**Kick-off: collaborative welding arm for pipe shops**

The state shipyards are tendering for six-axis collaborative arms to carry a MIG/MAG torch round pipe seams. Welders are scarce. One welder should be able to lead an arm by hand through a seam, then leave it to repeat the job beside him. We plan 400 arms a year, in the middle price range.

**Work**
- Payload is 7 kg at the tool flange, anywhere in reach, all shift.
- Reach is at least 800 mm from shoulder axis to tool face.
- Repeatability is ±0.2 mm. Every axis reaches at least 120°/s.
- The torch turns 360° about the flange axis without a stop.

**Place**
- The arm stands on its own pedestal, on a cell deck with four M10 threads on a 190 mm square. It may cover 250 × 250 mm of deck, cable plug excepted.
- Two fitters carry it in, so arm, pedestal and torch together weigh at most 45 kg.
- The shop has spatter, grinding dust and splashed water: IP54. Spatter burns exposed leads, and loose ones catch sleeves.

**Connections**
- The control box gives 48 V DC, 700 W and EtherCAT through one M23 hybrid cable.
- The tool flange follows ISO 9409-1-50-4-M6.
- The torch is a gas-cooled 350 A type with a 20 mm shank. Its hose hangs from the cell's boom. Welding current must never reach the arm.

**Safety and upkeep**
- ISO 10218-1 and ISO/TS 15066 apply. The arm holds its load when power fails, and no single fault may defeat the emergency stop.
- The yards keep their own spares and accept at most four kinds of joint drive.
- A worn torch neck is changed by hand, without teaching the seam again.

We are a machine builder with lathes, mills and an assembly bench. We can't cut precision gears, and tooling has to pay for itself at this volume.

---

## What the joints must hold

The worst static case is the arm stretched out level with 7 kg. I set shoulder to tool face at 930 mm: 450 upper arm, 350 to the wrist bend, 130 to the face. The payload then asks 7 × 9.81 × 0.93 = 64 Nm of the shoulder. The links beyond it, about 16 kg centred some 0.54 m out, add about 85 Nm. That makes about 150 Nm. With the forearm rolled a quarter turn, the wrist's sideways offset adds about 3 Nm more.

Welding is lighter. Torch and bracket weigh about 1.6 kg, so the shoulder needs about 16 + 85 = 101 Nm even at full stretch.

## Choices that shape the arm

| Question | Option | Outcome |
|---|---|---|
| Gearing | Planetary, 3 arcmin backlash | 0.7 mm of play at 800 mm; loses |
| | **Bought strain wave units** | Practically no backlash, and hollow |
| Drive sizes | One size for all joints | About 17 kg more, so about 55 kg; loses |
| | Six sizes | Breaks the limit of four spares; loses |
| | **Three sizes** | Large J1–J2, medium J3, small J4–J6 |
| Leads | Outside, in a jacket | Open to spatter, and loops catch sleeves; loses |
| | **Through the joints** | Each joint needs a clear bore |
| Links | Milled from solid | No cutter follows the hollow round its bend; loses |
| | Die cast | Steel cores can't draw out of the bend; loses |
| | **Sand cast** | Sand cores form the bend |

Forearm and upper arm lie side by side, their centre lines 183.5 mm apart at the elbow. That exceeds their radii of 55 and 54 mm, so one can swing past the other. The price is a wrist whose axes don't meet: the tool axis lies 183 mm from the forearm's roll axis, and the controller must allow for it.

## Torque, joint by joint

| Joint | Needed with 7 kg, worst pose | Rated / peak | Brake holds |
|---|---|---|---|
| J1 | none from gravity on a level deck | 121 / 432 Nm | 387 Nm |
| J2 | 64 + 85 = about 150 Nm | 121 / 432 Nm | 387 Nm |
| J3 | 35 (7 kg at 0.51 m, with the wrist's offset) + 27 = about 62 Nm | 50 / 113 Nm | 109 Nm |
| J4 | 15 + 9 = about 24 Nm | 21 / 70 Nm | 61 Nm |
| J5 | 9 + 1 = about 10 Nm | 21 / 70 Nm | 61 Nm |
| J6 | set by the load's offset | 21 / 70 Nm | 61 Nm |

The large gear bears 459 Nm, above its motor's peak. J3 to J6 are held to their gears' repeated peaks. Each brake sits on the fast shaft, so a small one is enough: 3.2 Nm × 121 = 387 Nm.

With 7 kg, J2 exceeds its rated torque near full stretch, J3 wherever forearm and tool reach out level, and J4 when the tool is bent square to a level forearm. The controller therefore lowers the lasting load in these poses, to 4.5 kg at full stretch. J2 then needs 41 + 85 = 126 Nm, or about 128 Nm with the wrist's offset. That is still 6% over rated, so until the motors grow the limit must drop to about 3.6 kg (34 + 87 = 121 Nm), and a heat test must confirm it. To carry 7 kg all shift, all three motor sizes in the model that follows must grow before its release: the large by at least 26% in lasting torque (153 ÷ 121), the medium by at least 24% (62 ÷ 50) and the small by at least 14% (24 ÷ 21). That makes the joints longer and heavier, which adds to the loads, so these shares must be worked out again with the new weights, and the gears' lasting ratings confirmed for them.

J1's crossed rollers run on a 111 mm circle and take the 150 Nm as tilt, a couple of 1.4 kN. The supplier's moment rating must be confirmed, also for J2's peak of 432 Nm (3.9 kN).

The weakest cast section is the 3.5 mm sleeve at the elbow seam, 106 mm outside and cut by twelve countersinks. J2's full 432 Nm would stress it to about 24 MPa. A356 yields at about 80 MPa even as cast. Notch effect, screw preload and fatigue are still to be worked out before release.

## Inside a joint

The large gear is 142 mm across. With 7 mm of casting round it, the column becomes 156 mm. The medium and small joints come to 110 and 92 mm.

Behind each gear sit a frameless motor, brake, two encoders and drive board, in line on one hollow axis. A cable tube fixed to the output runs through the motor shaft and carries the output angle back to the second encoder. A ring nut clamps gear cam, seal sleeve and front bearing against one shoulder, so nothing is pressed on after the bearings are in.

An output flange is screwed to each of J2 to J5. The next link's thin sleeve slides over it, a pin clocks it, and twelve countersunk screws draw it down. A silicone band hides the screws.

## Leads that twist without pulling a plug

The cable tubes are 22, 15 and 12 mm inside, with PTFE liners. Rubber grommets grip the leads on both sides of each joint, so only the length between them twists. At J6 that is 119 mm. A lead 2.8 mm off the axis shortens by 0.5 mm at 215°, and each section has 3 mm of slack. The leads' life at this twist, 1.8° per mm, must be proven on a rig.

Two separate stop channels run the length of the arm. Either one drops the brakes and removes torque without firmware.

## Keeping 350 A off the arm

The torch shank sits in a closed phenolic bush with a 2.9 mm wall in the clamp, a second barrier behind the torch's own insulation. The split clamp grips the bush, and no screw touches live metal. The steel pin that sets the torch's roll sits in a lug outside the bush, so there only the torch's own shell insulates; an insulating pin must replace the steel one. A keyed neck comes off by its union nut while the body stays clamped. The welder leads the arm by a ball knob, with a button on the tool collar.

## Pieces and how they are made

| Pieces | Material | Process |
|---|---|---|
| Pedestal | S235 | Laser-cut plates and sawn tube, welded; top faced afterwards |
| Six link housings | A356 | Sand cast with 4 mm walls; only seats and cover faces milled |
| Six covers | PC-ABS | Injection moulded, drawn square to their faces |
| Cover gaskets | EPDM foam | Laser cut |
| Base, base cover, tool collar, tool flange, pilot ring | 6061-T6 | Turned, then drilled and milled where needed |
| Motor housings, bearing plates, rotor rings, hubs, flanges, cups, cable tubes | 6061-T6 | Turned; holes drilled and slots milled where needed |
| Rotor shafts, seal sleeves, cam nuts | 42CrMo4 | Turned; seal tracks hardened and ground |
| Bands, gap seals, grommets | Silicone, NBR, EPDM | Press moulded |
| Torch bracket, holder, clamp | 6061-T6 | Milled |
| Torch bush | Phenolic laminate | Turned |
| Loom plate | 5052 | Laser cut |
| Drive and tool boards | FR4 | Etched and reflowed |

Gears, motor parts, brakes, encoders, bearings, lip seals, connectors and torch are bought. Casting, moulding, laser cutting, welding, hardening, grinding, painting and board making must go to outside shops.

## Building and opening it

Each joint drive is assembled and run in on the bench, then screwed into its link. Links join from the base outward, with the leads threaded at mid-travel. Covers on the links give access to most plugs. The boards of J1 and J4 lie deep, so their leads are plugged before the drive goes in. J1's connector is reached through the base cover, which means taking the arm off its pedestal.

## Against the brief

| Target | Verdict |
|---|---|
| 7 kg anywhere, all shift | **Missed** near full stretch (down to about 3.6 kg lasting, itself to be tested), wherever forearm and tool reach out level, and with the tool bent square to a level forearm; 7 kg there for short moves only |
| Reach 800 mm | Met: 930 mm |
| ±0.2 mm | To be tested |
| 120°/s | Met, one axis at a time: 3,000 rpm ÷ 121 = 149°/s; wrist 178°/s. To be tested with full load |
| 360° torch turn | The joint turns 430°; whether the hose follows round the wrist is to be tested |
| Led by hand | Knob and button are there; the effort is to be tested |
| 250 × 250 mm of deck, four M10 | Met: 224 × 224 mm, anchors on a 190 mm square |
| 45 kg | Not shown: the model states 37.6 kg, but a piece-by-piece estimate gives 40.5 kg before the motors grow. Add up the larger joints, then weigh the first arm |
| IP54, spatter | The arm's own leads run inside; the rest to be tested, above all the plastic covers and silicone bands |
| 48 V, 700 W, EtherCAT, M23 | Met, but the motors total 1,500 W, so moves must be planned within the supply |
| ISO 9409-1-50-4-M6 | Met: four M6 on a 50 mm circle, 63 mm pilot, 6 mm pin |
| 350 A torch, current kept off the arm | Two barriers, but only the torch's own shell at the roll pin; insulation to be tested |
| Load held without power | Met: every brake holds more than its load; J3 is closest, 109 against 62 Nm |
| Stop survives one fault | Not shown: two channels, but one brake per joint, and if it fails, a stop can let that joint drop. The controller must check each brake's hold before a start, and the risk assessment must settle whether the loaded joints need a second brake |
| ISO 10218-1, ISO/TS 15066 | To be tested. Contact is sensed from motor current alone, without joint torque sensors |
| Four kinds of drive | Met: three |
| Neck changed by hand | By hand, yes; without new teaching, not shown. The drawn key lets the wire tip swing about ±0.2 mm, so it needs a closer fit; return of the tool point to be tested |
| Middle price, tooling repaid | Not costed; piece prices, and patterns and moulds spread over 400 arms a year, must be worked out |

design.py (build123d, millimetres) builds the pieces and their assembly, and ends with product, the parts list, where each made piece names the folder of its shop programs. Its other words: bodies: what moves as one, the first standing still; joins: how the copies of a body hold; joints: a tree, each at 0 in the pose drawn; couples: gears, screws, belts and cables; cables: drawn only; order: each copy with the way it comes from, and how far; show: about six seconds of the product at work; stands: false if it is held, hung or bolted down; mounted: what a wall, door or bench holds; part_of: the larger machine; yearly: how many are made in a year; spec: the ratings, loads, sizes and flows of such a product; drives: what moves each axis; tools: tool points with their payload; unit: two parts of one bought reducer or screw. Part 1 of 4:

FILE: design.py
"""Six-axis collaborative welding arm, 7 kg payload, on its pedestal and with its MIG torch."""
import math
from dataclasses import dataclass
from functools import cache
from types import SimpleNamespace as Sizes

from build123d import *


# ---------------------------------------------------------------- axes and links
POSE = (18, 30, 129, 2, -86, 0)
RANGES = (175, 175, 175, 175, 175, 215)  # to each side of straight up; within them the controller keeps links and torch off each other and off the deck
BASE_H = 77.5  # mounting face to the J1 gap
J2_ASIDE, J2_UP = 109, 222
J3_BACK, UPPER_ARM = 20.5, 450
J3_CLOCK = 45  # the module sits turned in the elbow, so that its motor plug stands clear of the cover
J4_BACK, J4_UP = 85, 267
J5_ASIDE, J5_UP = 108, 83
J6_ASIDE, J6_UP = 75, 54
TOOL_FACE = 76  # from the J6 gap

# ---------------------------------------------------------------- fits and threads
SLIP, PILOT_PLAY, BOND = 0.04, 0.06, 0.06  # on the diameter: turned slip fits, IT7 on both sides; the bearing plate's slotted pilots; glued seats
JOURNAL_FIT, BEARING_PLAY = 0.01, 0.02  # k5 journals; bores of the bonded outer rings
CLOSE, GROUND_PLAY = 0.03, 0.02  # sliding seats: turned, for the floating bearing and the encoder rings; ground, for cam, seal sleeve and tube bearing
EDGE, LEAD_IN = 0.3, 0.6
HAND_EDGE = 0.5  # chamfer on painted edges that a hand meets
PITCH = {3: 0.5, 4: 0.7, 5: 0.8, 6: 1, 8: 1.25, 10: 1.5}
TAP_DRILL = {3: 2.5, 4: 3.3, 5: 4.2, 6: 5, 8: 6.8}
CLEAR = {3: 3.4, 4: 4.5, 5: 5.5, 6: 6.6, 8: 9, 10: 11}
COUNTERBORE = {3: 6.5, 4: 8, 5: 10, 6: 11, 8: 15}
CAP_HEAD = {3: (5.5, 2.5), 4: (7, 3), 5: (8.5, 4), 6: (10, 5), 8: (13, 6), 10: (16, 8)}  # across, key
SUNK_HEAD, SUNK_KEY, SUNK_DEPTH = 2.24, {3: 2, 4: 2.5, 5: 3, 6: 4}, 0.4  # ISO 10642; the heads lie under the face
DOWEL_D, DOWEL_L, DOWEL_IN = 3, 8, 4.5  # pressed 4.5 into one piece, loose in the next

# ---------------------------------------------------------------- joints: z = 0 in the gap, +z toward the driven link
GAP = 1  # to each side of z = 0
SEAL_LIP = -1.5  # the driven side's spigot dips into the mouth of the other link
OUTPUT_FACE, HUB_TOP, HUB_PILOT = 2, 22, 1.5
OUTPUT_TOP, OUTPUT_SCREW_L = 28, 16  # the output flange, screwed to the hub's face
LINK_END, RADIAL_Z, KEY_Z, NOTCH_END = 3, 12, 6, 8  # under the band: the driven link's end, its screws, its key pin and the notch for it
RADIAL_ANGLES = [15 + 30 * k for k in range(12)]
BAND_W, BAND_T, BAND_STRETCH = 22, 2, 2
SEAL_STRETCH, LIP_BEND = 1.2, 0.5  # gap seals: the bore under size, and the lip longer than the gap is wide
GROMMET_LIP, GROMMET_OVER, GROMMET_SLIT = 1.5, 0.6, 0.6
BEARING_W, SEAL_W, WAVE_GAP = 7, 4, 1
NOSE_END, NOSE_ROOT, TUBE_STOP = 8.5, 1.5, 18  # the rotor shaft's nose, and the front end of the cable tube
SEAL_RAMP, SLEEVE_WALL = 25, 2.5  # angle of the cones that lead into the lip seals (DIN 3760)
NUT_SEAT, NUT_T, NUT_WALL, NUT_PITCH, NUT_HOLE, NUT_HOLE_ANGLES = -3, 4, 4.5, 1, 2.5, range(0, 360, 90)  # the cam's ring nut
THREAD_END, RELIEF_W, RELIEF_DEPTH = -3.5, 2, 0.75
CAM_HUB, PULLER_THREAD = 4, 5
CAM_KEY, CAM_KEY_L, CAM_KEY_Z, KEYWAY_SHAFT, KEYWAY_HUB = 2, 6, -9, 1.2, 1  # DIN 6885 A, small for the shaft's thin wall
PLATE_T, PILOT_H, CUP_PILOT, PLATE_THREAD = 9, 1.5, 3, 12
PLATE_LIP, STACK_ROOM = 1.6, 0.8  # the plate's pilot ends short of the bonded stack, whose length varies by 0.35
FLUTE_D, FLUTE_DEPTH, FLUTE_ANGLES, DISC_T = 5, 1, range(0, 360, 60), 2.2  # they drive the brake disc
SHAFT_TAIL, TUBE_TAIL, READER_BACK = 5.5, 11, 13.5  # behind the brake: ends of rotor shaft and cable tube, and the reader
READ_GAP, RING_FLOAT = 0.6, 0.8  # the encoder rings slide so far each way, and are set on a feeler gauge
SET_SCREW_L, MOTOR_SET, OUTPUT_SET = 4, 3.25, 8.8  # M3, in the two encoder rings, behind the brake
CUP_FLANGE, CUP_FLOOR, CUP_SLOT, CUP_WINDOW, TUBE_BEARING_W = 5, 5, 8, 1, 4  # the encoder cup
BOARD_T, BOARD_POST, BOARD_POST_D = 1.6, 5, 6  # the drive board stands on three posts of the cup
SPACER_L, SPACER_STUD, SPACER_THREAD = 10, 6, 6
LINER_T, LINER_PLAY, LINER_END = 0.25, 0.1, 0.5  # PTFE liner of the cable tube
LEAD_SLOT = 6  # way of the motor lead through the bearing plate
MOUNT_ANGLES = [15 + 30 * k for k in range(12) if k % 4]  # module to link
GEAR_ANGLES = [15 + 120 * k for k in range(3)]  # gear to motor housing
PLATE_ANGLES = (45, 135, 225, 315)
CUP_ANGLES = [a - 22.5 for a in PLATE_ANGLES]
BRAKE_ANGLES = (90, 210, 330)  # of the reader's screws too
POST_ANGLES = (30, 150, 270)


@dataclass(frozen=True, eq=False)
class Module:
    """One size of hollow joint module."""
    name: str
    skin: float  # the link's diameter at the joint
    frame: int  # strain wave gear: size, ratio, outside, length, depth of the outer ring's face
    ratio: int
    gear: float
    gear_l: float
    ring_face: float
    mount_pcd: float  # screw circle of the outer ring; long screws into the link, short ones into the housing
    mount_m: int
    mount_l: tuple
    spline: float  # circular spline: outside, screw circle, count, thread, length, height of the heads' seat
    out_pcd: float
    out_n: int
    out_m: int
    out_l: int
    out_seat: float
    cup: float  # pitch diameter of the flexspline, and width of the wave generator
    cam_w: float
    hub: float  # output hub and its pocket
    pocket: float
    socket: float  # bore of the next link on the output flange, and its radial screws
    radial_m: int
    radial_l: int
    axial: tuple  # tapped holes in the hub's face: circle, count, thread
    flange_t: float  # motor housing
    wall_t: float
    pilot: float
    boss: float
    barrel: float
    plate_pcd: float
    plate_m: int
    ledge: float  # bore of the link behind the module's seat
    watts: int  # frameless motor
    stator: float
    air_gap: float
    stack: float
    end_turn: float
    bore: float  # rotor shaft, from the inside and from the front
    nose: float
    ramp: float  # how far under a seal's track its lead-in starts, on the diameter
    journal: float
    rotor_seat: float
    brake_seat: float
    bearing: float
    seals: tuple  # outside of the lip seals on nose and sleeve
    tube: tuple  # cable tube: outside, wall
    tube_bearing: tuple  # number, bore, outside
    brake: tuple  # outside, length, screw circle, holding torque
    brake_screw_l: int
    shell: float  # outside of the encoder cup
    board: tuple  # outside, hole, screw circle
    pad: tuple  # thermal pad under the bridge: radius of its middle, length, width
    sockets: float  # circle of the board's sockets
    lanes: dict  # where each lead of the harness lies in the tube
    pair: float  # diameter of the motor rail's pair
    motor_lead: float
    rated: int
    peak: int
    speed: int
    grams: dict

    brim = property(lambda s: OUTPUT_FACE - s.gear_l)
    seat = property(lambda s: s.brim - s.flange_t)
    wall = property(lambda s: s.brim - s.wall_t)
    stack_front = property(lambda s: s.wall - 1 - s.end_turn)
    stack_rear = property(lambda s: s.stack_front - s.stack)
    barrel_end = property(lambda s: s.stack_rear - s.end_turn - 2.5)
    plate_front = property(lambda s: s.barrel_end + PILOT_H)
    plate_rear = property(lambda s: s.barrel_end - PLATE_T)
    brake_rear = property(lambda s: s.plate_rear - s.brake[1])
    shaft_end = property(lambda s: s.brake_rear - SHAFT_TAIL)
    tube_end = property(lambda s: s.brake_rear - TUBE_TAIL)
    reader = property(lambda s: s.brake_rear - READER_BACK)
    cup_bore = property(lambda s: s.brake[0] + 1)
    cup_front = property(lambda s: s.plate_rear + CUP_PILOT)
    cup_floor = property(lambda s: s.reader - BOARD_T)
    cup_rear = property(lambda s: s.cup_floor - CUP_FLOOR)
    board_front = property(lambda s: s.cup_rear - BOARD_POST)
    board_rear = property(lambda s: s.board_front - BOARD_T)
    play = property(lambda s: 0.1 if s.gear > 100 else SLIP)  # of the module in its link
    gear_float = property(lambda s: s.play + 0.02)  # of the gear on its pilot, where it finds the cam's axis
    socket_play = property(lambda s: 0.06 if s.gear > 100 else SLIP)  # of the output flange in the next
    sleeve = property(lambda s: s.journal + 2 * SLEEVE_WALL)
    ramp_l = property(lambda s: round(s.ramp / 2 / math.tan(math.radians(SEAL_RAMP)), 1))
    cam_rear = property(lambda s: -s.cam_w - CAM_HUB)
    lip_front = property(lambda s: s.stack_rear - STACK_ROOM)
    tube_bore = property(lambda s: s.tube[0] - 2 * s.tube[1])
    flute_pcd = property(lambda s: s.brake_seat - 2 * FLUTE_DEPTH + FLUTE_D)
    encoder_seat = property(lambda s: s.brake_seat - 2 * FLUTE_DEPTH - 0.4)
    band_seat = property(lambda s: s.skin - 2 * BAND_T)
    radial_seat = property(lambda s: s.band_seat / 2 - SUNK_DEPTH)
    out_angles = property(lambda s: [360 / s.out_n * (k + 0.5) for k in range(s.out_n)])
    axial_angles = property(lambda s: [360 / s.axial[1] * k for k in range(s.axial[1])])
    hub_dowel = property(lambda s: s.hub - 9)


WIDE_LANES = {"power": (-0.5, -3.5), "bus": (3.4, 0), "aux": (-1.5, 2)}
NARROW_LANES = {"power": (-0.6, -2.6), "bus": (2.8, 0.5), "aux": (-1.6, 1.9)}
LARGE = Module("Large", skin=156, frame=32, ratio=121, gear=142, gear_l=44, ring_face=-14, mount_pcd=132, mount_m=5, mount_l=(45, 35),
               spline=110, out_pcd=100, out_n=12, out_m=5, out_l=40, out_seat=15, cup=81, cam_w=14,
               hub=120, pocket=64, socket=144, radial_m=5, radial_l=12, axial=(76, 12, 6),
               flange_t=8, wall_t=5, pilot=114, boss=58, barrel=102, plate_pcd=94, plate_m=4, ledge=120,
               watts=500, stator=85, air_gap=54, stack=16, end_turn=5,
               bore=28, nose=32, ramp=3, journal=35, rotor_seat=40, brake_seat=34, bearing=47, seals=(42, 47),
               tube=(25, 1.5), tube_bearing=(6705, 25, 32), brake=(76, 19, 66, 3.2), brake_screw_l=25, shell=82,
               board=(84, 24, 66), pad=(29, 20, 18), sockets=58, lanes=WIDE_LANES, pair=5, motor_lead=4, rated=121, peak=432, speed=150,
               grams=dict(flexspline=190, outer=1120, inner=720, spline=470, cam=380, core=330, winding=170, rotor=110, brake=400, disc=30))
MEDIUM = Module("Medium", skin=110, frame=20, ratio=121, gear=90, gear_l=28.5, ring_face=-9.5, mount_pcd=84, mount_m=3, mount_l=(30, 22),
                spline=70, out_pcd=62, out_n=12, out_m=4, out_l=30, out_seat=16, cup=50, cam_w=10,
                hub=76, pocket=38, socket=99, radial_m=4, radial_l=12, axial=(46, 12, 4),
                flange_t=6, wall_t=4, pilot=72, boss=44, barrel=76, plate_pcd=69, plate_m=3, ledge=77.5,
                watts=200, stator=60, air_gap=39, stack=14, end_turn=4,
                bore=19, nose=22, ramp=2, journal=25, rotor_seat=29, brake_seat=24, bearing=37, seals=(30, 37),
                tube=(18, 1.5), tube_bearing=(6703, 17, 23), brake=(52, 15, 44, 0.9), brake_screw_l=22, shell=57,
                board=(60, 17, 44), pad=(19, 11, 13), sockets=42, lanes=NARROW_LANES, pair=3.8, motor_lead=2.8, rated=50, peak=113, speed=150,
                grams=dict(flexspline=65, outer=290, inner=170, spline=140, cam=100, core=140, winding=70, rotor=50, brake=150, disc=12))
SMALL = Module("Small", skin=92, frame=17, ratio=101, gear=80, gear_l=26.5, ring_face=-7.5, mount_pcd=74, mount_m=3, mount_l=(30, 22),
               spline=60, out_pcd=54, out_n=8, out_m=3, out_l=30, out_seat=17, cup=43, cam_w=9,
               hub=66, pocket=24, socket=81, radial_m=4, radial_l=10, axial=(35, 8, 5),
               flange_t=6, wall_t=4, pilot=62, boss=38, barrel=66, plate_pcd=59, plate_m=3, ledge=67.5,
               watts=100, stator=50, air_gap=33, stack=12, end_turn=4,
               bore=15, nose=18, ramp=2, journal=20, rotor_seat=24, brake_seat=19.5, bearing=32, seals=(26, 32),
               tube=(14, 1), tube_bearing=(6702, 15, 21), brake=(46, 14, 39, 0.6), brake_screw_l=22, shell=51,
               board=MEDIUM.board, pad=MEDIUM.pad, sockets=MEDIUM.sockets, lanes=NARROW_LANES, pair=MEDIUM.pair, motor_lead=2.6, rated=21, peak=70, speed=180,
               grams=dict(flexspline=55, outer=215, inner=115, spline=85, cam=65, core=80, winding=40, rotor=32, brake=110, disc=9))
AXIAL_THREAD = 12  # depth of the tapped holes in the hub's face
# Sockets on the drive board, by angle; the motor lead passes its rim at 0, brake and encoder leads at 180
SOCKET_ANGLES = {"aux in": 0, "power in": 53, "power out": 78, "bus out": 102, "bus in": 126, "aux out": 180, "brake": 208, "encoder": 238, "power link": 286, "motor": 316}
SOCKET_H = {"main": 16, "power": 10, "aux": 6, "bus": 4.2, "brake": 4.2, "encoder": 4.2, "motor": 10, "button": 4.2, "tool": 4.2}
BOARD_NOTCH, BOARD_SCREW_HOLE = 9, 3.2
BUS_SOCKET_OUT = 1.25  # the six-pole sockets stand further out than the rest
BUS_D, AUX_D = 3.4, 2.2  # the jacketed EtherCAT and stop pairs, and the two cores of the logic and brake rails

# ---------------------------------------------------------------- castings, in the plane (y, z) of each link
WALL, STOCK = 4, 2  # cast wall and machining stock
RIM_T, LEDGE_T, SOCKET_DEPTH = 5, 11, OUTPUT_TOP + 1  # under the covers, behind the modules, round the output flanges
PRINT_L = 25  # core prints
LEAD_ROOM = 80  # cored across the foot of J2's ledge, for the plugs and leads on J1's board
ARM_LOW, ARM_HIGH, ARM_R = 100, 78, 65  # the upper arm's middle beside the J2 gap, below and above, and its radius at J2
ELBOW_SEAM = UPPER_ARM - 72
SPIGOT_BORE = 80  # the elbow ends in a spigot with the outside of a medium output flange
LOOM_PLATE_T, LOOM_PLATE_D, LOOM_PLATE_EAR, LOOM_ASIDE, LOOM_SCREWS, LOOM_THREAD = 1.5, 34, 8, 22, 78, 8  # across the spigot's end
FOREARM_R = 54  # at the elbow
WRIST_REAR, WRIST_CAP, WRIST_CAP_R, WRIST_BLEND, NECK_WAY = -60, -88, 26, 5, 24  # the second wrist link
COVER_T, GASKET_SHEET, GASKET_T, GASKET_W = 2.5, 1.5, 1, 4  # closed-cell EPDM foam, squeezed by a third
COVER_BOSS, COVER_FLOOR, COVER_THREAD, COVER_SCREW_IN = 10, 3, 7, 10
COVER_LAND, LAND_DRAFT = 0.6, 3  # the blunt rim of a cover whose skin meets its face at a slant


@dataclass(frozen=True, eq=False)
class Link:
    """A hollow casting. legs: the rounds (y, z, radius) from each mouth to the corner; bends: inner and outer radius there."""
    legs: tuple
    bends: tuple
    corner: tuple
    cover: tuple  # the cover's face: the way it looks, from +y toward +z, its distance from the corner, the way of its single screw
    seats: tuple = ()  # (module, place): where a module is screwed in
    sockets: tuple = ()  # (module, place): where it sits on an output flange or a spigot

    @property
    def cover_plane(self):
        angle, distance, way = self.cover
        out = Vector(0, math.cos(math.radians(angle)), math.sin(math.radians(angle)))
        return Plane(Vector(0, *self.corner) + out * distance, x_dir=(way, 0, 0), z_dir=out)


RL, RM, RS = LARGE.skin / 2, MEDIUM.skin / 2, SMALL.skin / 2
TO_Y, FROM_Y = Rot(-90, 0, 0), Rot(90, 0, 0) * Rot(0, 0, 180)
J1_SEAT, J2_SEAT = Rot(180, 0, 90), Pos(0, J2_ASIDE, J2_UP) * TO_Y
J3_SEAT, J4_SEAT = Pos(0, -J3_BACK, UPPER_ARM) * FROM_Y * Rot(0, 0, J3_CLOCK), Pos(0, -J4_BACK, J4_UP)
J5_SEAT, J6_SEAT = Pos(0, J5_ASIDE, J5_UP) * TO_Y, Pos(0, J6_ASIDE, J6_UP) * Rot(0, 0, 180)
ELBOW_JOINT = Pos(0, ARM_HIGH, ELBOW_SEAM + GAP) * Rot(180, 0, 0)  # +z into the upper arm
ARM_TOP = ELBOW_SEAM + GAP - LINK_END
SEAT_END, SOCKET_END = STOCK - GAP, STOCK - LINK_END  # how far the raw casting stands past the gap
SHOULDER = Link((((0, -SEAT_END, RL), (0, J2_UP, RL)), ((J2_ASIDE + SEAT_END, J2_UP, RL), (0, J2_UP, RL))),
                (10, 122), (0, J2_UP), (143, 30, 1), seats=((LARGE, J1_SEAT), (LARGE, J2_SEAT)))
ARM = Link((((-SOCKET_END, 0, RL), (ARM_LOW, 0, RL)),
            ((ARM_HIGH, ARM_TOP + STOCK, RM), (ARM_HIGH, ELBOW_SEAM - BAND_W - 3, RM), (ARM_LOW, 0, ARM_R))),
           (9, 115), (ARM_LOW, 0), (-42, 24, 1), sockets=((LARGE, TO_Y), (MEDIUM, ELBOW_JOINT)))
ELBOW = Link((((ARM_HIGH, ARM_TOP - STOCK, RM), (ARM_HIGH, UPPER_ARM, RM)), ((-J3_BACK - SEAT_END, UPPER_ARM, RM), (ARM_HIGH, UPPER_ARM, RM))),
             (6, 98), (ARM_HIGH, UPPER_ARM), (45, 11, -1), seats=((MEDIUM, J3_SEAT),))
FOREARM = Link((((SOCKET_END, 0, RM), (-J4_BACK, 0, RM)), ((-J4_BACK, J4_UP + SEAT_END, RS), (-J4_BACK, 0, FOREARM_R))),
               (6, 70), (-J4_BACK, 0), (225, 12, -1), seats=((SMALL, J4_SEAT),), sockets=((MEDIUM, FROM_Y),))
WRIST_1 = Link((((0, -SOCKET_END, RS), (0, J5_UP, RS)), ((J5_ASIDE + SEAT_END, J5_UP, RS), (0, J5_UP, RS))),
               (7, 78), (0, J5_UP), (135, 10, 1), seats=((SMALL, J5_SEAT),), sockets=((SMALL, Pos()),))
WRIST_2 = Link((), (), (J6_ASIDE, 0), (-90, -WRIST_REAR, -1), seats=((SMALL, J6_SEAT),), sockets=((SMALL, TO_Y),))

# ---------------------------------------------------------------- pedestal and base
FOOT_W, FOOT_T, FOOT_R, FOOT_HOLE, ANCHOR_PITCH, ANCHOR_HOLE = 224, 12, 6, 150, 190, 12
POST_D, POST_WALL, POST_H = 200, 4, 142
TOP_D, TOP_T, TOP_HOLE = 216, 11, 140
ANCHOR_L = 25
DECK = ANCHOR_L - FOOT_T  # the foot stands on the cell's deck, which takes the anchor screws and is left out
PEDESTAL_H = DECK + FOOT_T + POST_H + TOP_T
FLANGE_D, FLANGE_T, FLANGE_PCD, FLANGE_SEAT = 196, 12, 174, 6
FLANGE_ANGLES = [30 + 60 * k for k in range(6)]
FLANGE_DOWELS = (60, 240)
BASE_D, BASE_BORE, BASE_WEB, BASE_WAY = 154, 134, 7, 40
BASE_RECESS, BASE_RECESS_H, LID_PCD, LID_ANGLES, LID_THREAD = 153, 4.5, 142, range(0, 360, 60), 8  # for the base cover
LID_PLAY, LID_RIM, LID_SPIGOT, LID_WALL, LID_FLOOR = 0.1, 4, 6, 4.5, 2.5
LID_O_RING, LID_GROOVE_Z, LID_GROOVE_W, LID_GROOVE_DEPTH = (130, 2), 2, 2.5, 1.6  # squeezed by a fifth
INLET_Z, INLET_HOLE, INLET_FACE, INLET_SPOT = 33, 20, 75, 38  # M23 power and EtherCAT inlet
INLET_FLANGE, INLET_FLANGE_T, INLET_PITCH, INLET_THREAD, INLET_O_RING = 28, 3, 22.6, 6, 23  # the square flange of M23 sockets
LOOM_W, LOOM_H, LOOM_L, LOOM_NOSE = 10, 16, 18, 8  # each half of the connector in the base; it passes the inlet's hole and J1's tube
LOOM_Y, LOOM_TURN, TIE_X, TIE_ARM, TIE_W, TIE_T = -36, 39, 12, 14, 4.8, 1  # where it lies, and its tie
EARTH_PCD, EARTH_ANGLE, LUG_T, LUG_L, LUG_D = 108, 90, 0.8, 13, 4.4  # earth screw under the web, on bare metal

# ---------------------------------------------------------------- tool end, from the J6 gap; +x is up
COLLAR_D, COLLAR_END, COLLAR_WEB, COLLAR_BORE = 90, 44, 6.5, 66
COLLAR_PCD, COLLAR_ANGLES, COLLAR_THREAD = 76, (60, 120, 240, 300), 10
COLLAR_HUB_ANGLES = SMALL.axial_angles[1::2]
PORT_Z, PORT_M, PORT_SPOT, PORT_FACE = 34, 10, 16, 43  # button and tool socket, M10 x 0.75; set forward to clear the hub
PORT_ANGLES = (-22, 202)
TOOL_D, TOOL_POCKET, TOOL_POCKET_END, TOOL_SCREW_SEAT = 86, 60, 60, 52
ISO_D, ISO_H, ISO_PCD, ISO_RECESS, ISO_RECESS_H, ISO_PIN, ISO_THREAD = 63, 6.5, 50, 31.5, 6, 6, 10  # ISO 9409-1-50-4-M6
ISO_ANGLES = (45, 135, 225, 315)
TOOL_BOARD_D, TOOL_BOARD_PCD, TOOL_BOARD_HOLE = 58, 49, 19
TOOL_POST_ANGLES = (15, 105, 270)
TOOL_SOCKET_ANGLES = {"aux in": 60, "bus in": 142, "button": PORT_ANGLES[0], "tool": PORT_ANGLES[1]}
TOOL_SOCKETS = 43

# ---------------------------------------------------------------- torch bracket, from the tool face
BRACKET_W, BRACKET_T, BRACKET_TOP, BRACKET_FOOT = 52, 20, 42, -31
BRACKET_SLANT, BRACKET_ARM, BRACKET_DEPTH = 42, 100, 36  # the arm leans down from the tool's axis
BRACKET_SEATS, BRACKET_THREAD = {18: ISO_ANGLES[::3], 9: ISO_ANGLES[1:3]}, 7  # the upper screws' heads stand proud of the plate; the lower lie deep in the arm
BRACKET_PILOT, BRACKET_PILOT_H = ISO_RECESS, 4
FORK_W, PIVOT_BACK, HOLDER_FOOT, HOLDER_TILT = 20, 16, 30, 12  # the holder leans toward the arc, so that the hose passes over the bracket
FORK_PLAY = 0.3  # off the far side of the holder's tongue, which seats on the near cheek
FORK_DOWEL, FORK_DOWEL_L, FORK_DOWEL_UP = 4, 30, 13  # through the far cheek into the holder, above the pivot
HOLDER_T, HOLDER_W, HOLDER_NECK, HOLDER_H, CLAMP_H, CLAMP_GAP, CLAMP_PITCH, CLAMP_SEAT = 28, 50, 22, 48, 18, 1.5, 37, 9.5
BUSH_D, BUSH_COLLAR, BUSH_NOSE, BUSH_TAIL, NECK_D = 26, (32, 3), (23, 3), 3, 20
TORCH_KEY, TORCH_LUG = 18.5, (9, 10, 9)  # a pin in the holder's back, below the torch's axis, and the slotted lug on the torch
KNOB_D, KNOB_AHEAD, KNOB_THREAD, CLAMP_THREAD = 35, 4, 14, 12
TORCH_BODY_D, SHANK_D, SHANK_END, SHANK_PITCH = 30, 20, 29, 1  # the body's shank runs through the bush and ends in a thread
NECK_PLUG, NECK_PLUG_L, NECK_FLAT, NECK_FLANGE, NECK_WAIST = 13, 14, 5.5, (18.5, 3), 16  # the neck's keyed plug
NECK_NUT_D, NECK_NUT_LIP, NECK_NUT_GAP = 29, 4, 0.3
TORCH_BEND, TORCH_BEND_R, TORCH_NECK, TORCH_NOZZLE, TORCH_BODY, HOSE_D = 22, 95, 37, 64, 45, 22


# ================================================================ features
def polar(diameter, angles):
    return [(diameter / 2 * math.cos(math.radians(a)), diameter / 2 * math.sin(math.radians(a))) for a in angles]


def on_circle(diameter, angles, z, down=False):
    """Places on a circle at height z, looking up, or down."""
    return [Pos(x, y, z) * Rot(180 * down, 0, 0) for x, y in polar(diameter, angles)]


def radially(radius, angles, z):
    """Places round the z axis, looking outward."""
    return [Rot(0, 0, a) * Pos(radius, 0, z) * Rot(0, 90, 0) for a in angles]


def corners(profile):
    """The points of a turned profile of (diameter, z) or (diameter, z, chamfer), as (radius, z)."""
    points, out = [Vector(p[0] / 2, p[1]) for p in profile], []
    for k, (p, given) in enumerate(zip(points, profile)):
        out += [p + (q - p).normalized() * given[2] for q in (points[k - 1], points[(k + 1) % len(points)])] if given[2:] else [p]
    return [(p.X, p.Y) for p in out]


def half_section(profile, place=Pos()):
    return place * Plane.XZ.location * Face(Wire.make_polygon(corners(profile)))


def turn(profile, place=Pos(), mode=Mode.ADD):
    revolve(half_section(profile, place), Axis(place), mode=mode)


def ring_profile(outside, inside, z0, z1, edge=0):
    return [(d, z, edge) if edge else (d, z) for d, z in ((inside, z1), (outside, z1), (outside, z0), (inside, z0))]


def holes(places, diameter, depth):
    """Holes that go down from each place."""
    with Locations(*places):
        Cylinder(diameter / 2, depth, align=(Align.CENTER, Align.CENTER, Align.MAX), mode=Mode.SUBTRACT)


def drilled_depth(thread, depth):
    return depth + 3 * PITCH[thread]


def tapped(places, thread, depth):
    """Blind tapped holes: the thread, and the drill's run past it."""
    holes(places, thread, depth)
    holes(places, TAP_DRILL[thread], drilled_depth(thread, depth))


def dowel_holes(places, diameter=DOWEL_D):
    holes(places, diameter, DOWEL_IN)


# ================================================================ skins
def oval(inner, outer, half_width):
    """The section of a link between two points of its middle plane."""
    middle, half = (inner + outer) / 2, (inner - outer) / 2
    turns = [k * math.pi / 12 for k in range(24)]
    return Wire([Edge.make_spline([middle + half * math.cos(t) + Vector(half_width * math.sin(t), 0, 0) for t in turns],
                                  periodic=True, parameters=list(range(25)))])


def swept_bend(link, wall):
    """Two tapering legs and the bend between them, less a wall all round."""
    middle = [[Vector(0, y, z) for y, z, _ in leg] for leg in link.legs]
    ways = [Vector(0, *(round(v) for v in tuple((m[0] - m[-1]).normalized())[1:])) for m in middle]
    rounds = [[(m + ways[1 - k] * (r - wall), m - ways[1 - k] * (r - wall), r - wall) for m, (_, _, r) in zip(middle[k], leg)]
              for k, leg in enumerate(link.legs)]
    arcs = []
    for side, radius in enumerate((link.bends[0] + wall, link.bends[1] - wall)):
        (a, u), (b, v) = [(leg[-1][side], (leg[-2][side] - leg[-1][side]).normalized()) for leg in rounds]
        corner = a + u * ((b - a).cross(v).X / u.cross(v).X)
        arc = Edge.make_tangent_arc(corner + u * radius, -u, corner + v * radius)
        arcs.append([arc @ (k / 8) for k in range(9)])
    widths = []
    for k, leg in enumerate(rounds):
        share = ((arcs[0][-k] + arcs[1][-k]) / 2 - middle[k][-1]).dot(ways[k]) / (middle[k][-2] - middle[k][-1]).dot(ways[k])
        widths.append(leg[-1][2] + (leg[-2][2] - leg[-1][2]) * share)
    bend = [oval(i, o, widths[0] + (widths[1] - widths[0]) * (1 - math.cos(k * math.pi / 8)) / 2) for k, (i, o) in enumerate(zip(*arcs))]
    first, last = ([oval(*r) for r in leg[:-1]] for leg in rounds)
    lofts = [Solid.make_loft(first + bend[:1], ruled=True), Solid.make_loft(bend), Solid.make_loft(bend[-1:] + last[::-1], ruled=True)]
    walls = [face for loft in lofts for face in loft.faces() if face.geom_type != GeomType.PLANE]
    return Solid(Shell(walls + [Face(first[0]), Face(last[0])])).fix()


def wrist_tee(wall):
    """The second wrist link: a barrel with a domed rear, and a neck that blends into its side."""
    r, tip = RS - wall, WRIST_CAP + wall
    with BuildPart() as tee:
        with BuildSketch(Plane.YZ):
            with Locations((J6_ASIDE, tip)):
                half = Rectangle(r, J6_UP + SEAT_END - tip, align=Align.MIN)
            fillet(half.vertices().group_by(Axis.X)[-1].sort_by(Axis.Y)[0], WRIST_CAP_R - wall)
        revolve(axis=Axis(J6_SEAT))
        if not wall:
            turn([(0, -SOCKET_END), (2 * RS + 4, -SOCKET_END), (2 * RS - 8, J6_ASIDE), (0, J6_ASIDE)], TO_Y)
            fillet(tee.edges().filter_by(GeomType.BSPLINE), WRIST_BLEND)
    return tee.part.solid()


@cache
def skin(link, wall=0):
    return swept_bend(link, wall) if link.legs else wrist_tee(wall)


@cache
def cover_rim(link, z=0):
    """Where the cover's face, or a plane z above it, meets the skin: 32 points, each with the way inward, in that plane."""
    plane, body = link.cover_plane.offset(z), skin(link)
    ends = [plane.to_local_coords(p).Y for p, _ in body.find_intersection_points(Axis(plane.origin, plane.y_dir))]
    centre, rim = plane.from_local_coords((0, (min(ends) + max(ends)) / 2, 0)), []
    for x, y in polar(2, [90 + 11.25 * k for k in range(32)]):
        way = plane.x_dir * x + plane.y_dir * y
        point, normal = max(body.find_intersection_points(Axis(centre, way)), key=lambda hit: (hit[0] - centre).dot(way))
        rim.append((plane.to_local_coords(point), -Vector(normal.dot(plane.x_dir), normal.dot(plane.y_dir)).normalized()))
    return rim


def rim_arcs(link, inset):
    points = [Vector(p.X, p.Y) + way * inset for p, way in cover_rim(link)]
    return Wire([Edge.make_three_point_arc(points[k], points[k + 1], points[(k + 2) % 32]) for k in range(0, 32, 2)])


def cover_screws(link):
    """One screw at the cover's tip and two toward its other end, in the face's plane."""
    return [(round(q.X, 1), round(q.Y, 1)) for q in (p + way * COVER_SCREW_IN for p, way in (cover_rim(link)[k] for k in (0, 11, 21)))]


def cover_places(link, z=0):
    return [link.cover_plane.location * Pos(x, y, z) for x, y in cover_screws(link)]


def cover_opening(link):
    """The cored opening: it follows the rim, and draws in round each screw."""
    points = []
    for p, way in cover_rim(link):
        point = Vector(p.X, p.Y) + way * (GASKET_W + 2)
        for k in (0, 11, 21):
            q, inward = cover_rim(link)[k]
            point += inward * max(0, COVER_SCREW_IN + 5.5 - (point - q).dot(inward))
        points.append(point)
    eased = [(points[k - 1] + points[k] * 6 + points[(k + 1) % 32]) / 8 for k in range(32)]
    return Face(Wire([Edge.make_spline(eased, periodic=True)]))


def beyond(plane, z):
    """All that lies more than z outside a plane."""
    return plane.location * Solid.make_box(400, 400, 200, Plane((-200, -200, z)))


# ================================================================ cast links
@cache
def core(link):
    """The room in a casting, with stock on its seats, and with a print in each mouth and in the cover's opening."""
    with BuildPart() as room:
        add(skin(link, WALL))
        add(beyond(link.cover_plane, -RIM_T), mode=Mode.SUBTRACT)
        extrude(link.cover_plane.location * Pos(0, 0, -RIM_T - 4) * cover_opening(link), RIM_T + 4 + STOCK + PRINT_L, dir=link.cover_plane.z_dir)
        for s, place in link.seats:  # thick mouth and ledge for a module
            way, back = s.ledge - 2 * STOCK, s.seat - LEDGE_T
            foot, slope = s.skin + (14 if link is ELBOW else -2), 2 if s is LARGE else 6
            turn([(0, 5), (foot + 8, 5), (foot, back - (foot - way) / slope), (way, back), (0, back)], place * Rot(0, 0, 90), Mode.SUBTRACT)
            turn([(0, SEAT_END + PRINT_L), (s.gear - 2 * STOCK, SEAT_END + PRINT_L), (s.gear - 2 * STOCK, s.seat + STOCK + 1),
                  (way, s.seat + STOCK), (way, back), (way - 4, back - 2), (0, back - 2)], place * Rot(0, 0, 90))
        for s, place in link.sockets:  # stock in the mouth for an output flange; the second wrist has a floor behind it
            way, back, end = s.socket - 2 * STOCK, SOCKET_DEPTH - STOCK - 1, -SOCKET_END - PRINT_L
            if link is WRIST_2:
                neck = J6_ASIDE - s.ledge / 2
                turn([(0, end), (way, end), (way, back), (NECK_WAY, back + 1), (NECK_WAY, neck), (NECK_WAY - 4, neck + 2), (0, neck + 2)], place * Rot(0, 0, 90))
            else:
                turn([(0, -6), (s.skin + 6, -6), (s.skin + 6, back + 8), (way, back), (0, back)], place * Rot(0, 0, 90), Mode.SUBTRACT)
                turn([(0, end), (way, end), (way, back), (way - 4, back + 2), (0, back + 2)], place * Rot(0, 0, 90))
        if link is SHOULDER:
            turn([(0, -LARGE.board_rear), (LEAD_ROOM, -LARGE.board_rear), (LEAD_ROOM, J2_UP), (0, J2_UP)], Rot(0, 0, 90))
        if link is ELBOW:  # bore of the spigot
            end = OUTPUT_TOP + STOCK + PRINT_L
            turn([(0, 9), (2 * RM + 6, 9), (2 * RM + 6, -11), (SPIGOT_BORE, -5), (0, -5)], ELBOW_JOINT * Rot(0, 0, 90), Mode.SUBTRACT)
            turn([(0, end), (SPIGOT_BORE, end), (SPIGOT_BORE, -5), (SPIGOT_BORE - 4, -7), (0, -7)], ELBOW_JOINT * Rot(0, 0, 90))
    return room.part


@cache
def outer_form(link):
    """The outside of a raw casting."""
    with BuildPart() as form:
        add(skin(link))
        add(beyond(link.cover_plane, STOCK), mode=Mode.SUBTRACT)
        if link is ELBOW:
            raw = MEDIUM.socket + 2 * STOCK
            turn([(0, 0), (raw, 0), (raw, OUTPUT_TOP + STOCK), (0, OUTPUT_TOP + STOCK)], ELBOW_JOINT * Rot(0, 0, 90))
    return form.part


def mount_thread(s):
    return s.mount_l[0] - (s.ring_face - s.seat) + 1.5


def countersink(thread):
    return SUNK_HEAD * thread + 2 * SUNK_DEPTH


def sunk_holes(places, thread, depth):
    with Locations(*places):
        CounterSinkHole(CLEAR[thread] / 2, countersink(thread) / 2, depth, 90)


def key_place(s):
    """The pin that clocks a link on its flange."""
    return radially(s.socket / 2, [0], KEY_Z)[0]


def socket_screws(s, place, bore):
    """In an output flange or the elbow's spigot: the threads for a link's ring of screws, and the hole for its key pin."""
    holes([place * p for p in radially(s.socket / 2, RADIAL_ANGLES, RADIAL_Z)], s.radial_m, (s.socket - bore) / 2 + 1)
    dowel_holes([place * key_place(s)])


LOOM_PLATE = ELBOW_JOINT * Pos(0, -LOOM_ASIDE, OUTPUT_TOP)


def loom_screws(z=0):
    return [Pos(side * LOOM_SCREWS / 2, 0, z) for side in (-1, 1)]


def cast_link(link):
    with BuildPart() as casting:
        add(outer_form(link))
        add(core(link), mode=Mode.SUBTRACT)
        add(beyond(link.cover_plane, 0), mode=Mode.SUBTRACT)
        tapped(cover_places(link), 3, COVER_THREAD)
        for s, place in link.seats:  # face, bore and ledge for a module
            turn([(0, 5), (s.skin + 8, 5), (s.skin + 8, -GAP), (s.gear, -GAP, LEAD_IN), (s.gear, s.seat), (s.ledge, s.seat),
                  (s.ledge, s.seat - LEDGE_T - STOCK - 0.5), (0, s.seat - LEDGE_T - STOCK - 0.5)], place * Rot(0, 0, 90), Mode.SUBTRACT)
            tapped([place * p for p in on_circle(s.mount_pcd, MOUNT_ANGLES, s.seat)], s.mount_m, mount_thread(s))
            dowel_holes([place * p for p in on_circle(s.mount_pcd, [0], s.seat)])
        for s, place in link.sockets:  # a thin sleeve under the band: a third of its screws' preload closes the play, and the rest grips the flange
            turn([(0, -6), (s.skin + 8, -6), (s.skin + 8, GAP + BAND_W), (s.band_seat, GAP + BAND_W), (s.band_seat, LINK_END),
                  (s.socket, LINK_END, LEAD_IN), (s.socket, SOCKET_DEPTH), (0, SOCKET_DEPTH)], place * Rot(0, 0, 90), Mode.SUBTRACT)
            sunk_holes([place * p for p in radially(s.band_seat / 2, RADIAL_ANGLES, RADIAL_Z)], s.radial_m, (s.band_seat - s.socket) / 2 + 1)
            with Locations(place * Pos(s.socket / 2 - 1, 0, NOTCH_END)):
                Box(8, DOWEL_D + 0.1, NOTCH_END, align=(Align.MIN, Align.CENTER, Align.MAX), mode=Mode.SUBTRACT)
        if link is ELBOW:
            s = MEDIUM
            turn([(SPIGOT_BORE - 8, OUTPUT_TOP + 5), (s.skin + 8, OUTPUT_TOP + 5), (s.skin + 8, GAP), (s.band_seat, GAP), (s.band_seat, LINK_END), (s.socket - s.socket_play, LINK_END),
                  (s.socket - s.socket_play, OUTPUT_TOP, LEAD_IN), (SPIGOT_BORE - 8, OUTPUT_TOP)], ELBOW_JOINT * Rot(0, 0, 90), Mode.SUBTRACT)
            socket_screws(s, ELBOW_JOINT, SPIGOT_BORE)
            tapped([LOOM_PLATE * p for p in loom_screws()], 3, LOOM_THREAD)
        if link is WRIST_2:  # both ends of the barrel
            rear, *_, front = casting.faces().filter_by(Plane.XY).sort_by(Axis.Z)
            chamfer(rear.outer_wire().edges() + front.outer_wire().edges(), HAND_EDGE)
    return casting.part


def cover_foot(place):
    return place * Solid.make_cone(COVER_BOSS / 2 - 1.2, COVER_BOSS / 2 - 1.1, GASKET_T + 0.5)


def cover_recess(place):
    return place * Solid.make_cone(3.2, 3.7, 25, Plane((0, 0, COVER_FLOOR)))


def cover_hole(place):
    return place * Solid.make_cylinder(CLEAR[3] / 2, COVER_FLOOR)


@cache
def cover_outside(link):
    """The link's skin, seen from the cover's face. On a bend it ends in a drafted land, so the rim has no feather edge."""
    outside = link.cover_plane.location.inverse() * skin(link)
    if not link.legs:
        return outside
    top, slope = GASKET_T + COVER_LAND, math.tan(math.radians(LAND_DRAFT))
    rims = [[Vector(p.X, p.Y, z) + way * (z - top) * slope for p, way in cover_rim(link, top)] for z in (0, 40)]
    return outside & Solid.make_loft([Wire([Edge.make_spline(rim, periodic=True, parameters=list(range(33)))]) for rim in rims], ruled=True)


@cache
def cover_room(link):
    """The inside of a cover, seen from its face, less its bosses."""
    bosses = [Pos(x, y, -2) * Solid.make_cone(COVER_BOSS / 2, COVER_BOSS / 2 + 0.7, 40) for x, y in cover_screws(link)]
    return (link.cover_plane.location.inverse() * skin(link, COVER_T)).cut(*bosses)


def cover(link):
    """A moulded cap. Its three bosses stand on the casting, so the gasket is squeezed by a set amount."""
    places = [Pos(x, y, 0) for x, y in cover_screws(link)]
    with BuildPart() as cap:
        add(cover_outside(link))
        add(beyond(Plane.XY, GASKET_T), mode=Mode.INTERSECT)
        add(cover_room(link), mode=Mode.SUBTRACT)
        add([cover_foot(p) for p in places])
        add([cut(p) for p in places for cut in (cover_recess, cover_hole)], mode=Mode.SUBTRACT)
    return cap.part


def gasket(link):
    """Drawn as cut, before the cover squeezes it."""
    with BuildPart() as ring:
        extrude(Face(rim_arcs(link, 1), [rim_arcs(link, 1 + GASKET_W)]), GASKET_SHEET, dir=(0, 0, 1))
    return ring.part


def make_loom_plate():
    """Its grommet takes the weight of the upper arm's long leads off the plugs of J3"""
    with BuildPart() as plate:
        with BuildSketch():
            Circle(LOOM_PLATE_D / 2)
            SlotCenterToCenter(LOOM_SCREWS, LOOM_PLATE_EAR)
        extrude(amount=LOOM_PLATE_T)
        fillet([e for e in plate.edges().filter_by(Axis.Z) if abs(e.center().X) < LOOM_PLATE_D / 2], LOOM_PLATE_EAR)
        holes([Pos(0, 0, LOOM_PLATE_T)], LARGE.board[1], LOOM_PLATE_T)
        holes(loom_screws(LOOM_PLATE_T), CLEAR[3], LOOM_PLATE_T)
    return plate.part


# ================================================================ made pieces of a joint module, all
def motor_housing_profile(s):
    top, bearing_front, step = s.wall + BEARING_W + SEAL_W + 2, s.wall + BEARING_W, s.stator - 3
    return [(s.seals[1], top, 0.5), (s.boss, top, EDGE), (s.boss, s.brim + PILOT_H), (s.pilot - s.gear_float, s.brim + PILOT_H, EDGE), (s.pilot - s.gear_float, s.brim),
            (s.gear - s.play, s.brim, EDGE), (s.gear - s.play, s.seat, LEAD_IN), (s.barrel, s.seat), (s.barrel, s.barrel_end, LEAD_IN),
            (s.stator, s.barrel_end, LEAD_IN), (s.stator, s.stack_front), (step, s.stack_front), (step, s.wall), (s.bearing + BEARING_PLAY, s.wall, 0.5),
            (s.bearing + BEARING_PLAY, bearing_front), (s.bearing - 3.5, bearing_front), (s.bearing - 3.5, bearing_front + 1.5), (s.seals[1], bearing_front + 1.5)]


def motor_housing(s):
    """Carries the gear in front, and lip seal, front bearing and stator inside."""
    with BuildPart() as housing:
        turn(motor_housing_profile(s))
        holes(on_circle(s.mount_pcd, MOUNT_ANGLES, s.brim), CLEAR[s.mount_m], s.flange_t)
        holes(on_circle(s.mount_pcd, GEAR_ANGLES, s.brim), s.mount_m, s.flange_t)
        holes(on_circle(s.mount_pcd, [0], s.brim), DOWEL_D + 0.1, s.flange_t)
        tapped(on_circle(s.plate_pcd, PLATE_ANGLES, s.barrel_end, down=True), s.plate_m, PLATE_THREAD)
    return housing.part


def bearing_plate_profile(s):
    floor, pilot = s.plate_front - BEARING_W - WAVE_GAP, s.stator - PILOT_PLAY
    return [(s.bearing + CLOSE, s.plate_front, 0.5), (s.stator - 2 * PLATE_LIP, s.plate_front), (s.stator - 2 * PLATE_LIP, s.lip_front, EDGE), (pilot, s.lip_front, 0.5),
            (pilot, s.barrel_end), (s.barrel, s.barrel_end, EDGE), (s.barrel, s.cup_front, EDGE), (s.cup_bore - PILOT_PLAY, s.cup_front), (s.cup_bore - PILOT_PLAY, s.plate_rear, EDGE),
            (s.journal + 4, s.plate_rear, EDGE), (s.journal + 4, floor), (s.bearing + CLOSE, floor)]


def lead_slot_root(s):
    """Radius of the middle of the lead slot's round end."""
    return max(s.stator / 2 - 4, s.bearing / 2 + 4.5)


def bearing_plate(s):
    """Seats on the barrel alone; its long pilot is the stop ring behind the stator. The rear bearing floats in it on a wave spring, and brake and encoder cup stand on it."""
    with BuildPart() as plate:
        turn(bearing_plate_profile(s))
        holes(on_circle(s.plate_pcd, PLATE_ANGLES, s.plate_front), CLEAR[s.plate_m], PLATE_T + PILOT_H)
        holes(on_circle(s.brake[2], BRAKE_ANGLES, s.plate_front), s.plate_m, PLATE_T + PILOT_H)
        holes(on_circle(s.plate_pcd, CUP_ANGLES, s.barrel_end), 3, PLATE_T)
        with BuildSketch(Plane.XY.offset(s.plate_rear)):
            with Locations((lead_slot_root(s) + 10, 0)):
                SlotCenterToCenter(20, LEAD_SLOT)
        extrude(amount=s.lip_front - s.plate_rear, mode=Mode.SUBTRACT)
    return plate.part


def rotor_front(s):
    return s.stack_front + 1


def rotor_rear(s):
    return s.stack_rear - 1


def ground_seats(s):
    """Of the rotor shaft, as (diameter, front, rear): the nose seal's track, the seat of cam and sleeve, and both journals."""
    journal, step = s.journal + JOURNAL_FIT, s.wall + BEARING_W - 0.5
    return [(s.nose, NOSE_END, NOSE_ROOT), (s.journal - GROUND_PLAY, THREAD_END - RELIEF_W, step), (journal, step, s.wall),
            (journal, rotor_rear(s) + 0.5, s.plate_front - BEARING_W)]


def rotor_shaft_profile(s, stock=0):
    nose, seat, journal, _ = (seat[0] + stock for seat in ground_seats(s))
    collar, rear_bearing, step, tail = s.rotor_seat + 3, s.plate_front - BEARING_W, ground_seats(s)[1][2], s.brake_rear + RING_FLOAT
    return [(s.bore, NOSE_END, 0.15), (s.nose - s.ramp, NOSE_END), (nose, NOSE_END - s.ramp_l * (1 + stock / s.ramp)), (nose, NOSE_ROOT),
            (s.journal, NOSE_ROOT, LEAD_IN), (s.journal, THREAD_END), (seat, THREAD_END - 0.5), (seat, step), (journal, step - 0.1), (journal, s.wall),
            (s.journal + 3.5, s.wall), (s.journal + 3.5, s.wall - 1), (collar, s.wall - 1, EDGE),
            (collar, rotor_front(s)), (s.rotor_seat - BOND, rotor_front(s)), (s.rotor_seat - BOND, rotor_rear(s) + 0.5, EDGE), (journal, rotor_rear(s) + 0.5),
            (journal, rear_bearing), (s.brake_seat - SLIP, rear_bearing - 0.8), (s.brake_seat - SLIP, tail, EDGE),
            (s.encoder_seat - CLOSE, tail), (s.encoder_seat - CLOSE, s.shaft_end, EDGE), (s.bore, s.shaft_end, EDGE)]


def flute_end(s):
    return s.plate_rear - 1


def keyway_floor(s):
    return Plane((s.journal / 2 - KEYWAY_SHAFT, 0, CAM_KEY_Z), x_dir=(0, 0, 1), z_dir=(1, 0, 0))

def rotor_shaft(s):
    """Hollow. In front, a ring nut clamps cam, seal sleeve and the front bearing's inner ring against one shoulder; rotor, brake disc and encoder ring sit behind it."""
    with BuildPart() as shaft:
        turn(rotor_shaft_profile(s))
        turn(ring_profile(s.journal + 1, s.journal - 2 * RELIEF_DEPTH, THREAD_END - RELIEF_W, THREAD_END), mode=Mode.SUBTRACT)
        with BuildSketch(keyway_floor(s)):
            SlotOverall(CAM_KEY_L, CAM_KEY)
        extrude(amount=CAM_KEY, mode=Mode.SUBTRACT)
        holes(on_circle(s.flute_pcd, FLUTE_ANGLES, flute_end(s)), FLUTE_D, flute_end(s) - s.brake_rear)  # the brake disc slides in six flutes
    return shaft.part


def seal_sleeve_profile(s, stock=0):
    """The shaft seal's hardened track, which no bearing is pressed over. It goes in cone first, and its front face is the cam's shoulder."""
    bore, track, rear, front = s.journal - stock, s.sleeve + stock, s.wall + BEARING_W - stock / 2, s.cam_rear + stock / 2
    edge, cone = EDGE + stock, s.ramp_l * (1 + stock / s.ramp)
    return [(bore, front, edge), (track, front, edge), (track, s.wall + BEARING_W + cone), (s.sleeve - s.ramp - stock / 2, rear), (bore, rear, edge)]


def cam_nut_profile(s, thread_depth=0):
    bore, outside, front = s.journal - 2 * thread_depth, s.journal + 2 * NUT_WALL, NUT_SEAT + NUT_T
    return [(bore, front, 0.1 + thread_depth), (outside, front, EDGE), (outside, NUT_SEAT, EDGE), (bore, NUT_SEAT, 0.1 + thread_depth)]


def cam_nut_holes(s):
    return on_circle(s.journal + NUT_WALL, NUT_HOLE_ANGLES, NUT_SEAT + NUT_T)


def cam_nut(s):
    """A pin socket draws it to 2 kN, seven times the cam's greatest thrust."""
    with BuildPart() as nut:
        turn(cam_nut_profile(s))
        holes(cam_nut_holes(s), NUT_HOLE, NUT_HOLE)
    return nut.part


def rotor_ring_profile(s):
    return [(s.journal + BOND, rotor_rear(s), EDGE), (s.rotor_seat + 4, rotor_rear(s), EDGE), (s.rotor_seat + 4, s.plate_front + 1.5, EDGE),
            (s.journal + 3.5, s.plate_front + 1.5), (s.journal + 3.5, s.plate_front), (s.journal + BOND, s.plate_front, EDGE)]


def turned(profile):
    with BuildPart() as piece:
        turn(profile)
    return piece.part


def hub_floor(s):
    return TUBE_STOP + 1.5


def output_hub_profile(s):
    way, seal_floor = s.tube_bore, OUTPUT_FACE + SEAL_W + 0.3
    return [(s.pocket, HUB_TOP, 0.5), (s.hub - SLIP, HUB_TOP, LEAD_IN), (s.hub - SLIP, OUTPUT_FACE - HUB_PILOT, EDGE), (s.spline, OUTPUT_FACE - HUB_PILOT, EDGE),
            (s.spline, OUTPUT_FACE), (s.seals[0], OUTPUT_FACE, EDGE), (s.seals[0], seal_floor), (s.nose + 2, seal_floor), (s.nose + 2, NOSE_END + 1),
            (s.tube[0] + BOND, NOSE_END + 1, 0.5), (s.tube[0] + BOND, TUBE_STOP), (way, TUBE_STOP), (way, hub_floor(s), 0.8), (s.pocket, hub_floor(s))]


def output_hub(s):
    """Screwed to the circular spline; the cable tube is bonded in it, and the base, an output flange or the tool collar is screwed to its face."""
    with BuildPart() as hub:
        turn(output_hub_profile(s))
        holes(on_circle(s.out_pcd, s.out_angles, HUB_TOP), COUNTERBORE[s.out_m], HUB_TOP - s.out_seat)
        holes(on_circle(s.out_pcd, s.out_angles, HUB_TOP), CLEAR[s.out_m], HUB_TOP)
        dowel_holes(on_circle(s.hub_dowel, [0], HUB_TOP))
        tapped(on_circle(s.axial[0], s.axial_angles, HUB_TOP), s.axial[2], AXIAL_THREAD)
    return hub.part


def grommet_seat(s, way, top):
    """Part of a turned profile: a web as thick as a board on the hub's face, for the driven side's grommet, and the way out behind it."""
    return [(s.board[1], HUB_TOP, EDGE), (s.board[1], HUB_TOP + BOARD_T, EDGE), (way, HUB_TOP + BOARD_T), (way, top, EDGE)]


def grommet_way(s):
    return max(0.75 * s.pocket, s.board[1] + 2 * GROMMET_LIP + 1)


def output_flange_profile(s):
    outside = s.socket - s.socket_play
    return [(outside, OUTPUT_TOP, LEAD_IN), (outside, LINK_END), (s.band_seat, LINK_END, EDGE), (s.band_seat, GAP, EDGE), (s.gear - 1, GAP),
            (s.gear - 1, SEAL_LIP, EDGE), (s.hub, SEAL_LIP, LEAD_IN), (s.hub, HUB_TOP), *grommet_seat(s, grommet_way(s), OUTPUT_TOP)]


def output_flange(s):
    """Clamped to the hub's face once the module is screwed into its link; it carries the gap seal and a grommet, and the next link's sleeve is drawn down on its rim."""
    with BuildPart() as flange:
        turn(output_flange_profile(s))
        sunk_holes(on_circle(s.axial[0], s.axial_angles, OUTPUT_TOP), s.axial[2], OUTPUT_TOP - HUB_TOP)
        holes(on_circle(s.hub_dowel, [0], OUTPUT_TOP), DOWEL_D + 0.1, OUTPUT_TOP - HUB_TOP)
        socket_screws(s, Pos(), s.hub)
    return flange.part


def encoder_cup_profile(s):
    seat, flange = s.tube_bearing[2] + BEARING_PLAY, s.cup_front - CUP_FLANGE
    lip, shoulder = s.tube_bearing[2] - 1.6, s.cup_floor - TUBE_BEARING_W
    return [(s.cup_bore, s.cup_front, EDGE), (s.barrel, s.cup_front, EDGE), (s.barrel, flange, EDGE), (s.shell, flange), (s.shell, s.cup_rear, EDGE), (lip, s.cup_rear, 0.2),
            (lip, shoulder), (seat, shoulder), (seat, s.cup_floor, EDGE), (s.cup_bore, s.cup_floor)]


def cup_slots(s):
    """Radius of the middle of each slot's round end: those in the flange, and the window for the leads, the feeler gauge and the set screws' key."""
    return (s.shell + CUP_SLOT + 1) / 2, (s.cup_bore - CUP_SLOT) / 2


def encoder_cup(s):
    """Piloted on the bearing plate. One chucking gives it the seats of the reader and of the cable tube's rear bearing; it carries the board and leads its heat to the housing."""
    notch, window = cup_slots(s)
    with BuildPart() as cup:
        turn(encoder_cup_profile(s))
        holes(on_circle(s.plate_pcd, CUP_ANGLES, s.cup_front), CLEAR[3], CUP_FLANGE)
        with Locations(*on_circle(s.board[2], POST_ANGLES, s.cup_rear)):
            Cylinder(BOARD_POST_D / 2, BOARD_POST, align=(Align.CENTER, Align.CENTER, Align.MAX))
        holes(on_circle(s.board[2], POST_ANGLES, s.cup_floor), 3, CUP_FLOOR + BOARD_POST)
        holes(on_circle(s.brake[2], BRAKE_ANGLES, s.cup_floor), 3, CUP_FLOOR)
        with BuildSketch(Plane.XY.offset(s.cup_front)):  # for the motor lead, and round the heads of the plate's screws
            with Locations(*[Rot(0, 0, a) * Pos(notch + 10, 0) for a in (0, *PLATE_ANGLES)]):
                SlotCenterToCenter(20, CUP_SLOT)
        extrude(amount=-CUP_FLANGE, mode=Mode.SUBTRACT)
        with BuildSketch(Plane.XY.offset(s.cup_rear)):
            with Locations((-window - 10, 0)):
                SlotCenterToCenter(20, CUP_SLOT)
        extrude(amount=s.brake_rear - CUP_WINDOW - s.cup_rear, mode=Mode.SUBTRACT)
    return cup.part


def cable_tube_profile(s):
    """Turns with the output: it guards the harness and brings the output's angle to the rear. Its outside is turned from end to end in one chucking."""
    return ring_profile(s.tube[0], s.tube_bore, s.tube_end, TUBE_STOP, EDGE)


def band_profile(s):
    """Stretched over a ring of screws."""
    return ring_profile(s.skin, s.band_seat - BAND_STRETCH, GAP, GAP + BAND_W)  # as moulded; on its seat it stands 1 proud of the skin


def gap_seal_profile(s):
    """As moulded. It is stretched onto the spigot of the output flange, base or collar and bonded by its back; the face of the other link bends its greased lip."""
    bore, heel, rim, tip = s.gear - 1 - SEAL_STRETCH, s.gear + 2.6, s.skin - 2 - SEAL_STRETCH, -GAP - LIP_BEND
    return [(bore, GAP), (heel, GAP), (heel, 0.5), (rim, tip + 0.9), (rim, tip), (heel, -0.5), (bore, -0.5)]


def grommet_profile(s):
    waist, rim, top = s.board[1] + GROMMET_OVER, s.board[1] + 2 * GROMMET_LIP, BOARD_T / 2 + GROMMET_LIP
    return [(0, top), (rim, top, 0.5), (rim, BOARD_T / 2), (waist, BOARD_T / 2), (waist, -BOARD_T / 2), (rim, -BOARD_T / 2), (rim, -top, 0.5), (0, -top)]


def grommet_ways(s):
    """A hole for each lead, with a slit out to the rim."""
    with BuildSketch() as ways:
        for kind, lead, angle in (("power", s.pair, 270), ("bus", BUS_D, 0), ("aux", AUX_D, 135)):
            with Locations(s.lanes[kind]):
                Circle(lead / 2)
                Rectangle(s.board[1], GROMMET_SLIT, angle, align=(Align.MIN, Align.CENTER))
    return ways.sketch


def grommet(s):
    """Its two lips hold it in a board or a web, whose hole shuts it on the leads. One stands at each end of a joint, so no twist reaches a plug."""
    with BuildPart() as plug:
        turn(grommet_profile(s))
        extrude(grommet_ways(s), BOARD_T + GROMMET_LIP, both=True, mode=Mode.SUBTRACT)
    return plug.part


def drive_board(s):
    with BuildPart() as board:
        with BuildSketch():
            Circle(s.board[0] / 2)
            Circle(s.board[1] / 2, mode=Mode.SUBTRACT)
            with Locations(*polar(s.board[0], (0, 180))):
                Circle(BOARD_NOTCH / 2, mode=Mode.SUBTRACT)
            with Locations(*polar(s.board[2], POST_ANGLES)):
                Circle(BOARD_SCREW_HOLE / 2, mode=Mode.SUBTRACT)
        extrude(amount=BOARD_T)
    return board.part


# ================================================================ bought pieces of a joint module, all
def o_ring_bores(s):
    """Of the rings on the flexspline's brim and on the circular spline."""
    return s.pilot + 3, s.cup + 3


def flexspline(s):
    """Hat type: its brim is clamped between motor housing and outer ring."""
    groove = o_ring_bores(s)[0]
    with BuildPart() as hat:
        turn([(s.gear - s.play, s.brim), (groove + 2.8, s.brim), (groove + 2.8, s.brim + 0.8), (groove, s.brim + 0.8), (groove, s.brim), (s.pilot, s.brim, EDGE),
              (s.pilot, s.brim + 2), (s.cup - 1.2, s.brim + 2), (s.cup - 1.2, 0), (s.cup, 0), (s.cup, s.brim + 2.5), (s.pilot, s.brim + 2.5),
              (s.pilot, s.brim + 3), (s.gear - s.play, s.brim + 3)])
        holes(on_circle(s.mount_pcd, MOUNT_ANGLES + GEAR_ANGLES, s.brim + 3), CLEAR[s.mount_m], 3)
    return hat.part


def race(s):
    """Diameter and height of the crossed rollers' circle, and half the width of their vee."""
    return s.spline + 1, (s.ring_face + s.brim + 3) / 2, s.frame / 9


def roller_outer(s):
    d, z, v = race(s)
    with BuildPart() as ring:
        turn([(d + 0.2, s.ring_face), (s.gear - s.play, s.ring_face, EDGE), (s.gear - s.play, s.brim + 3), (d + 0.2, s.brim + 3), (d + 0.2, z - v), (d + 2 * v, z), (d + 0.2, z + v)])
        holes(on_circle(s.mount_pcd, MOUNT_ANGLES + GEAR_ANGLES, s.ring_face), CLEAR[s.mount_m], s.gear_l)
    return ring.part


def spline_thread(s):
    return s.out_l - (s.out_seat - s.ring_face) + 1.5
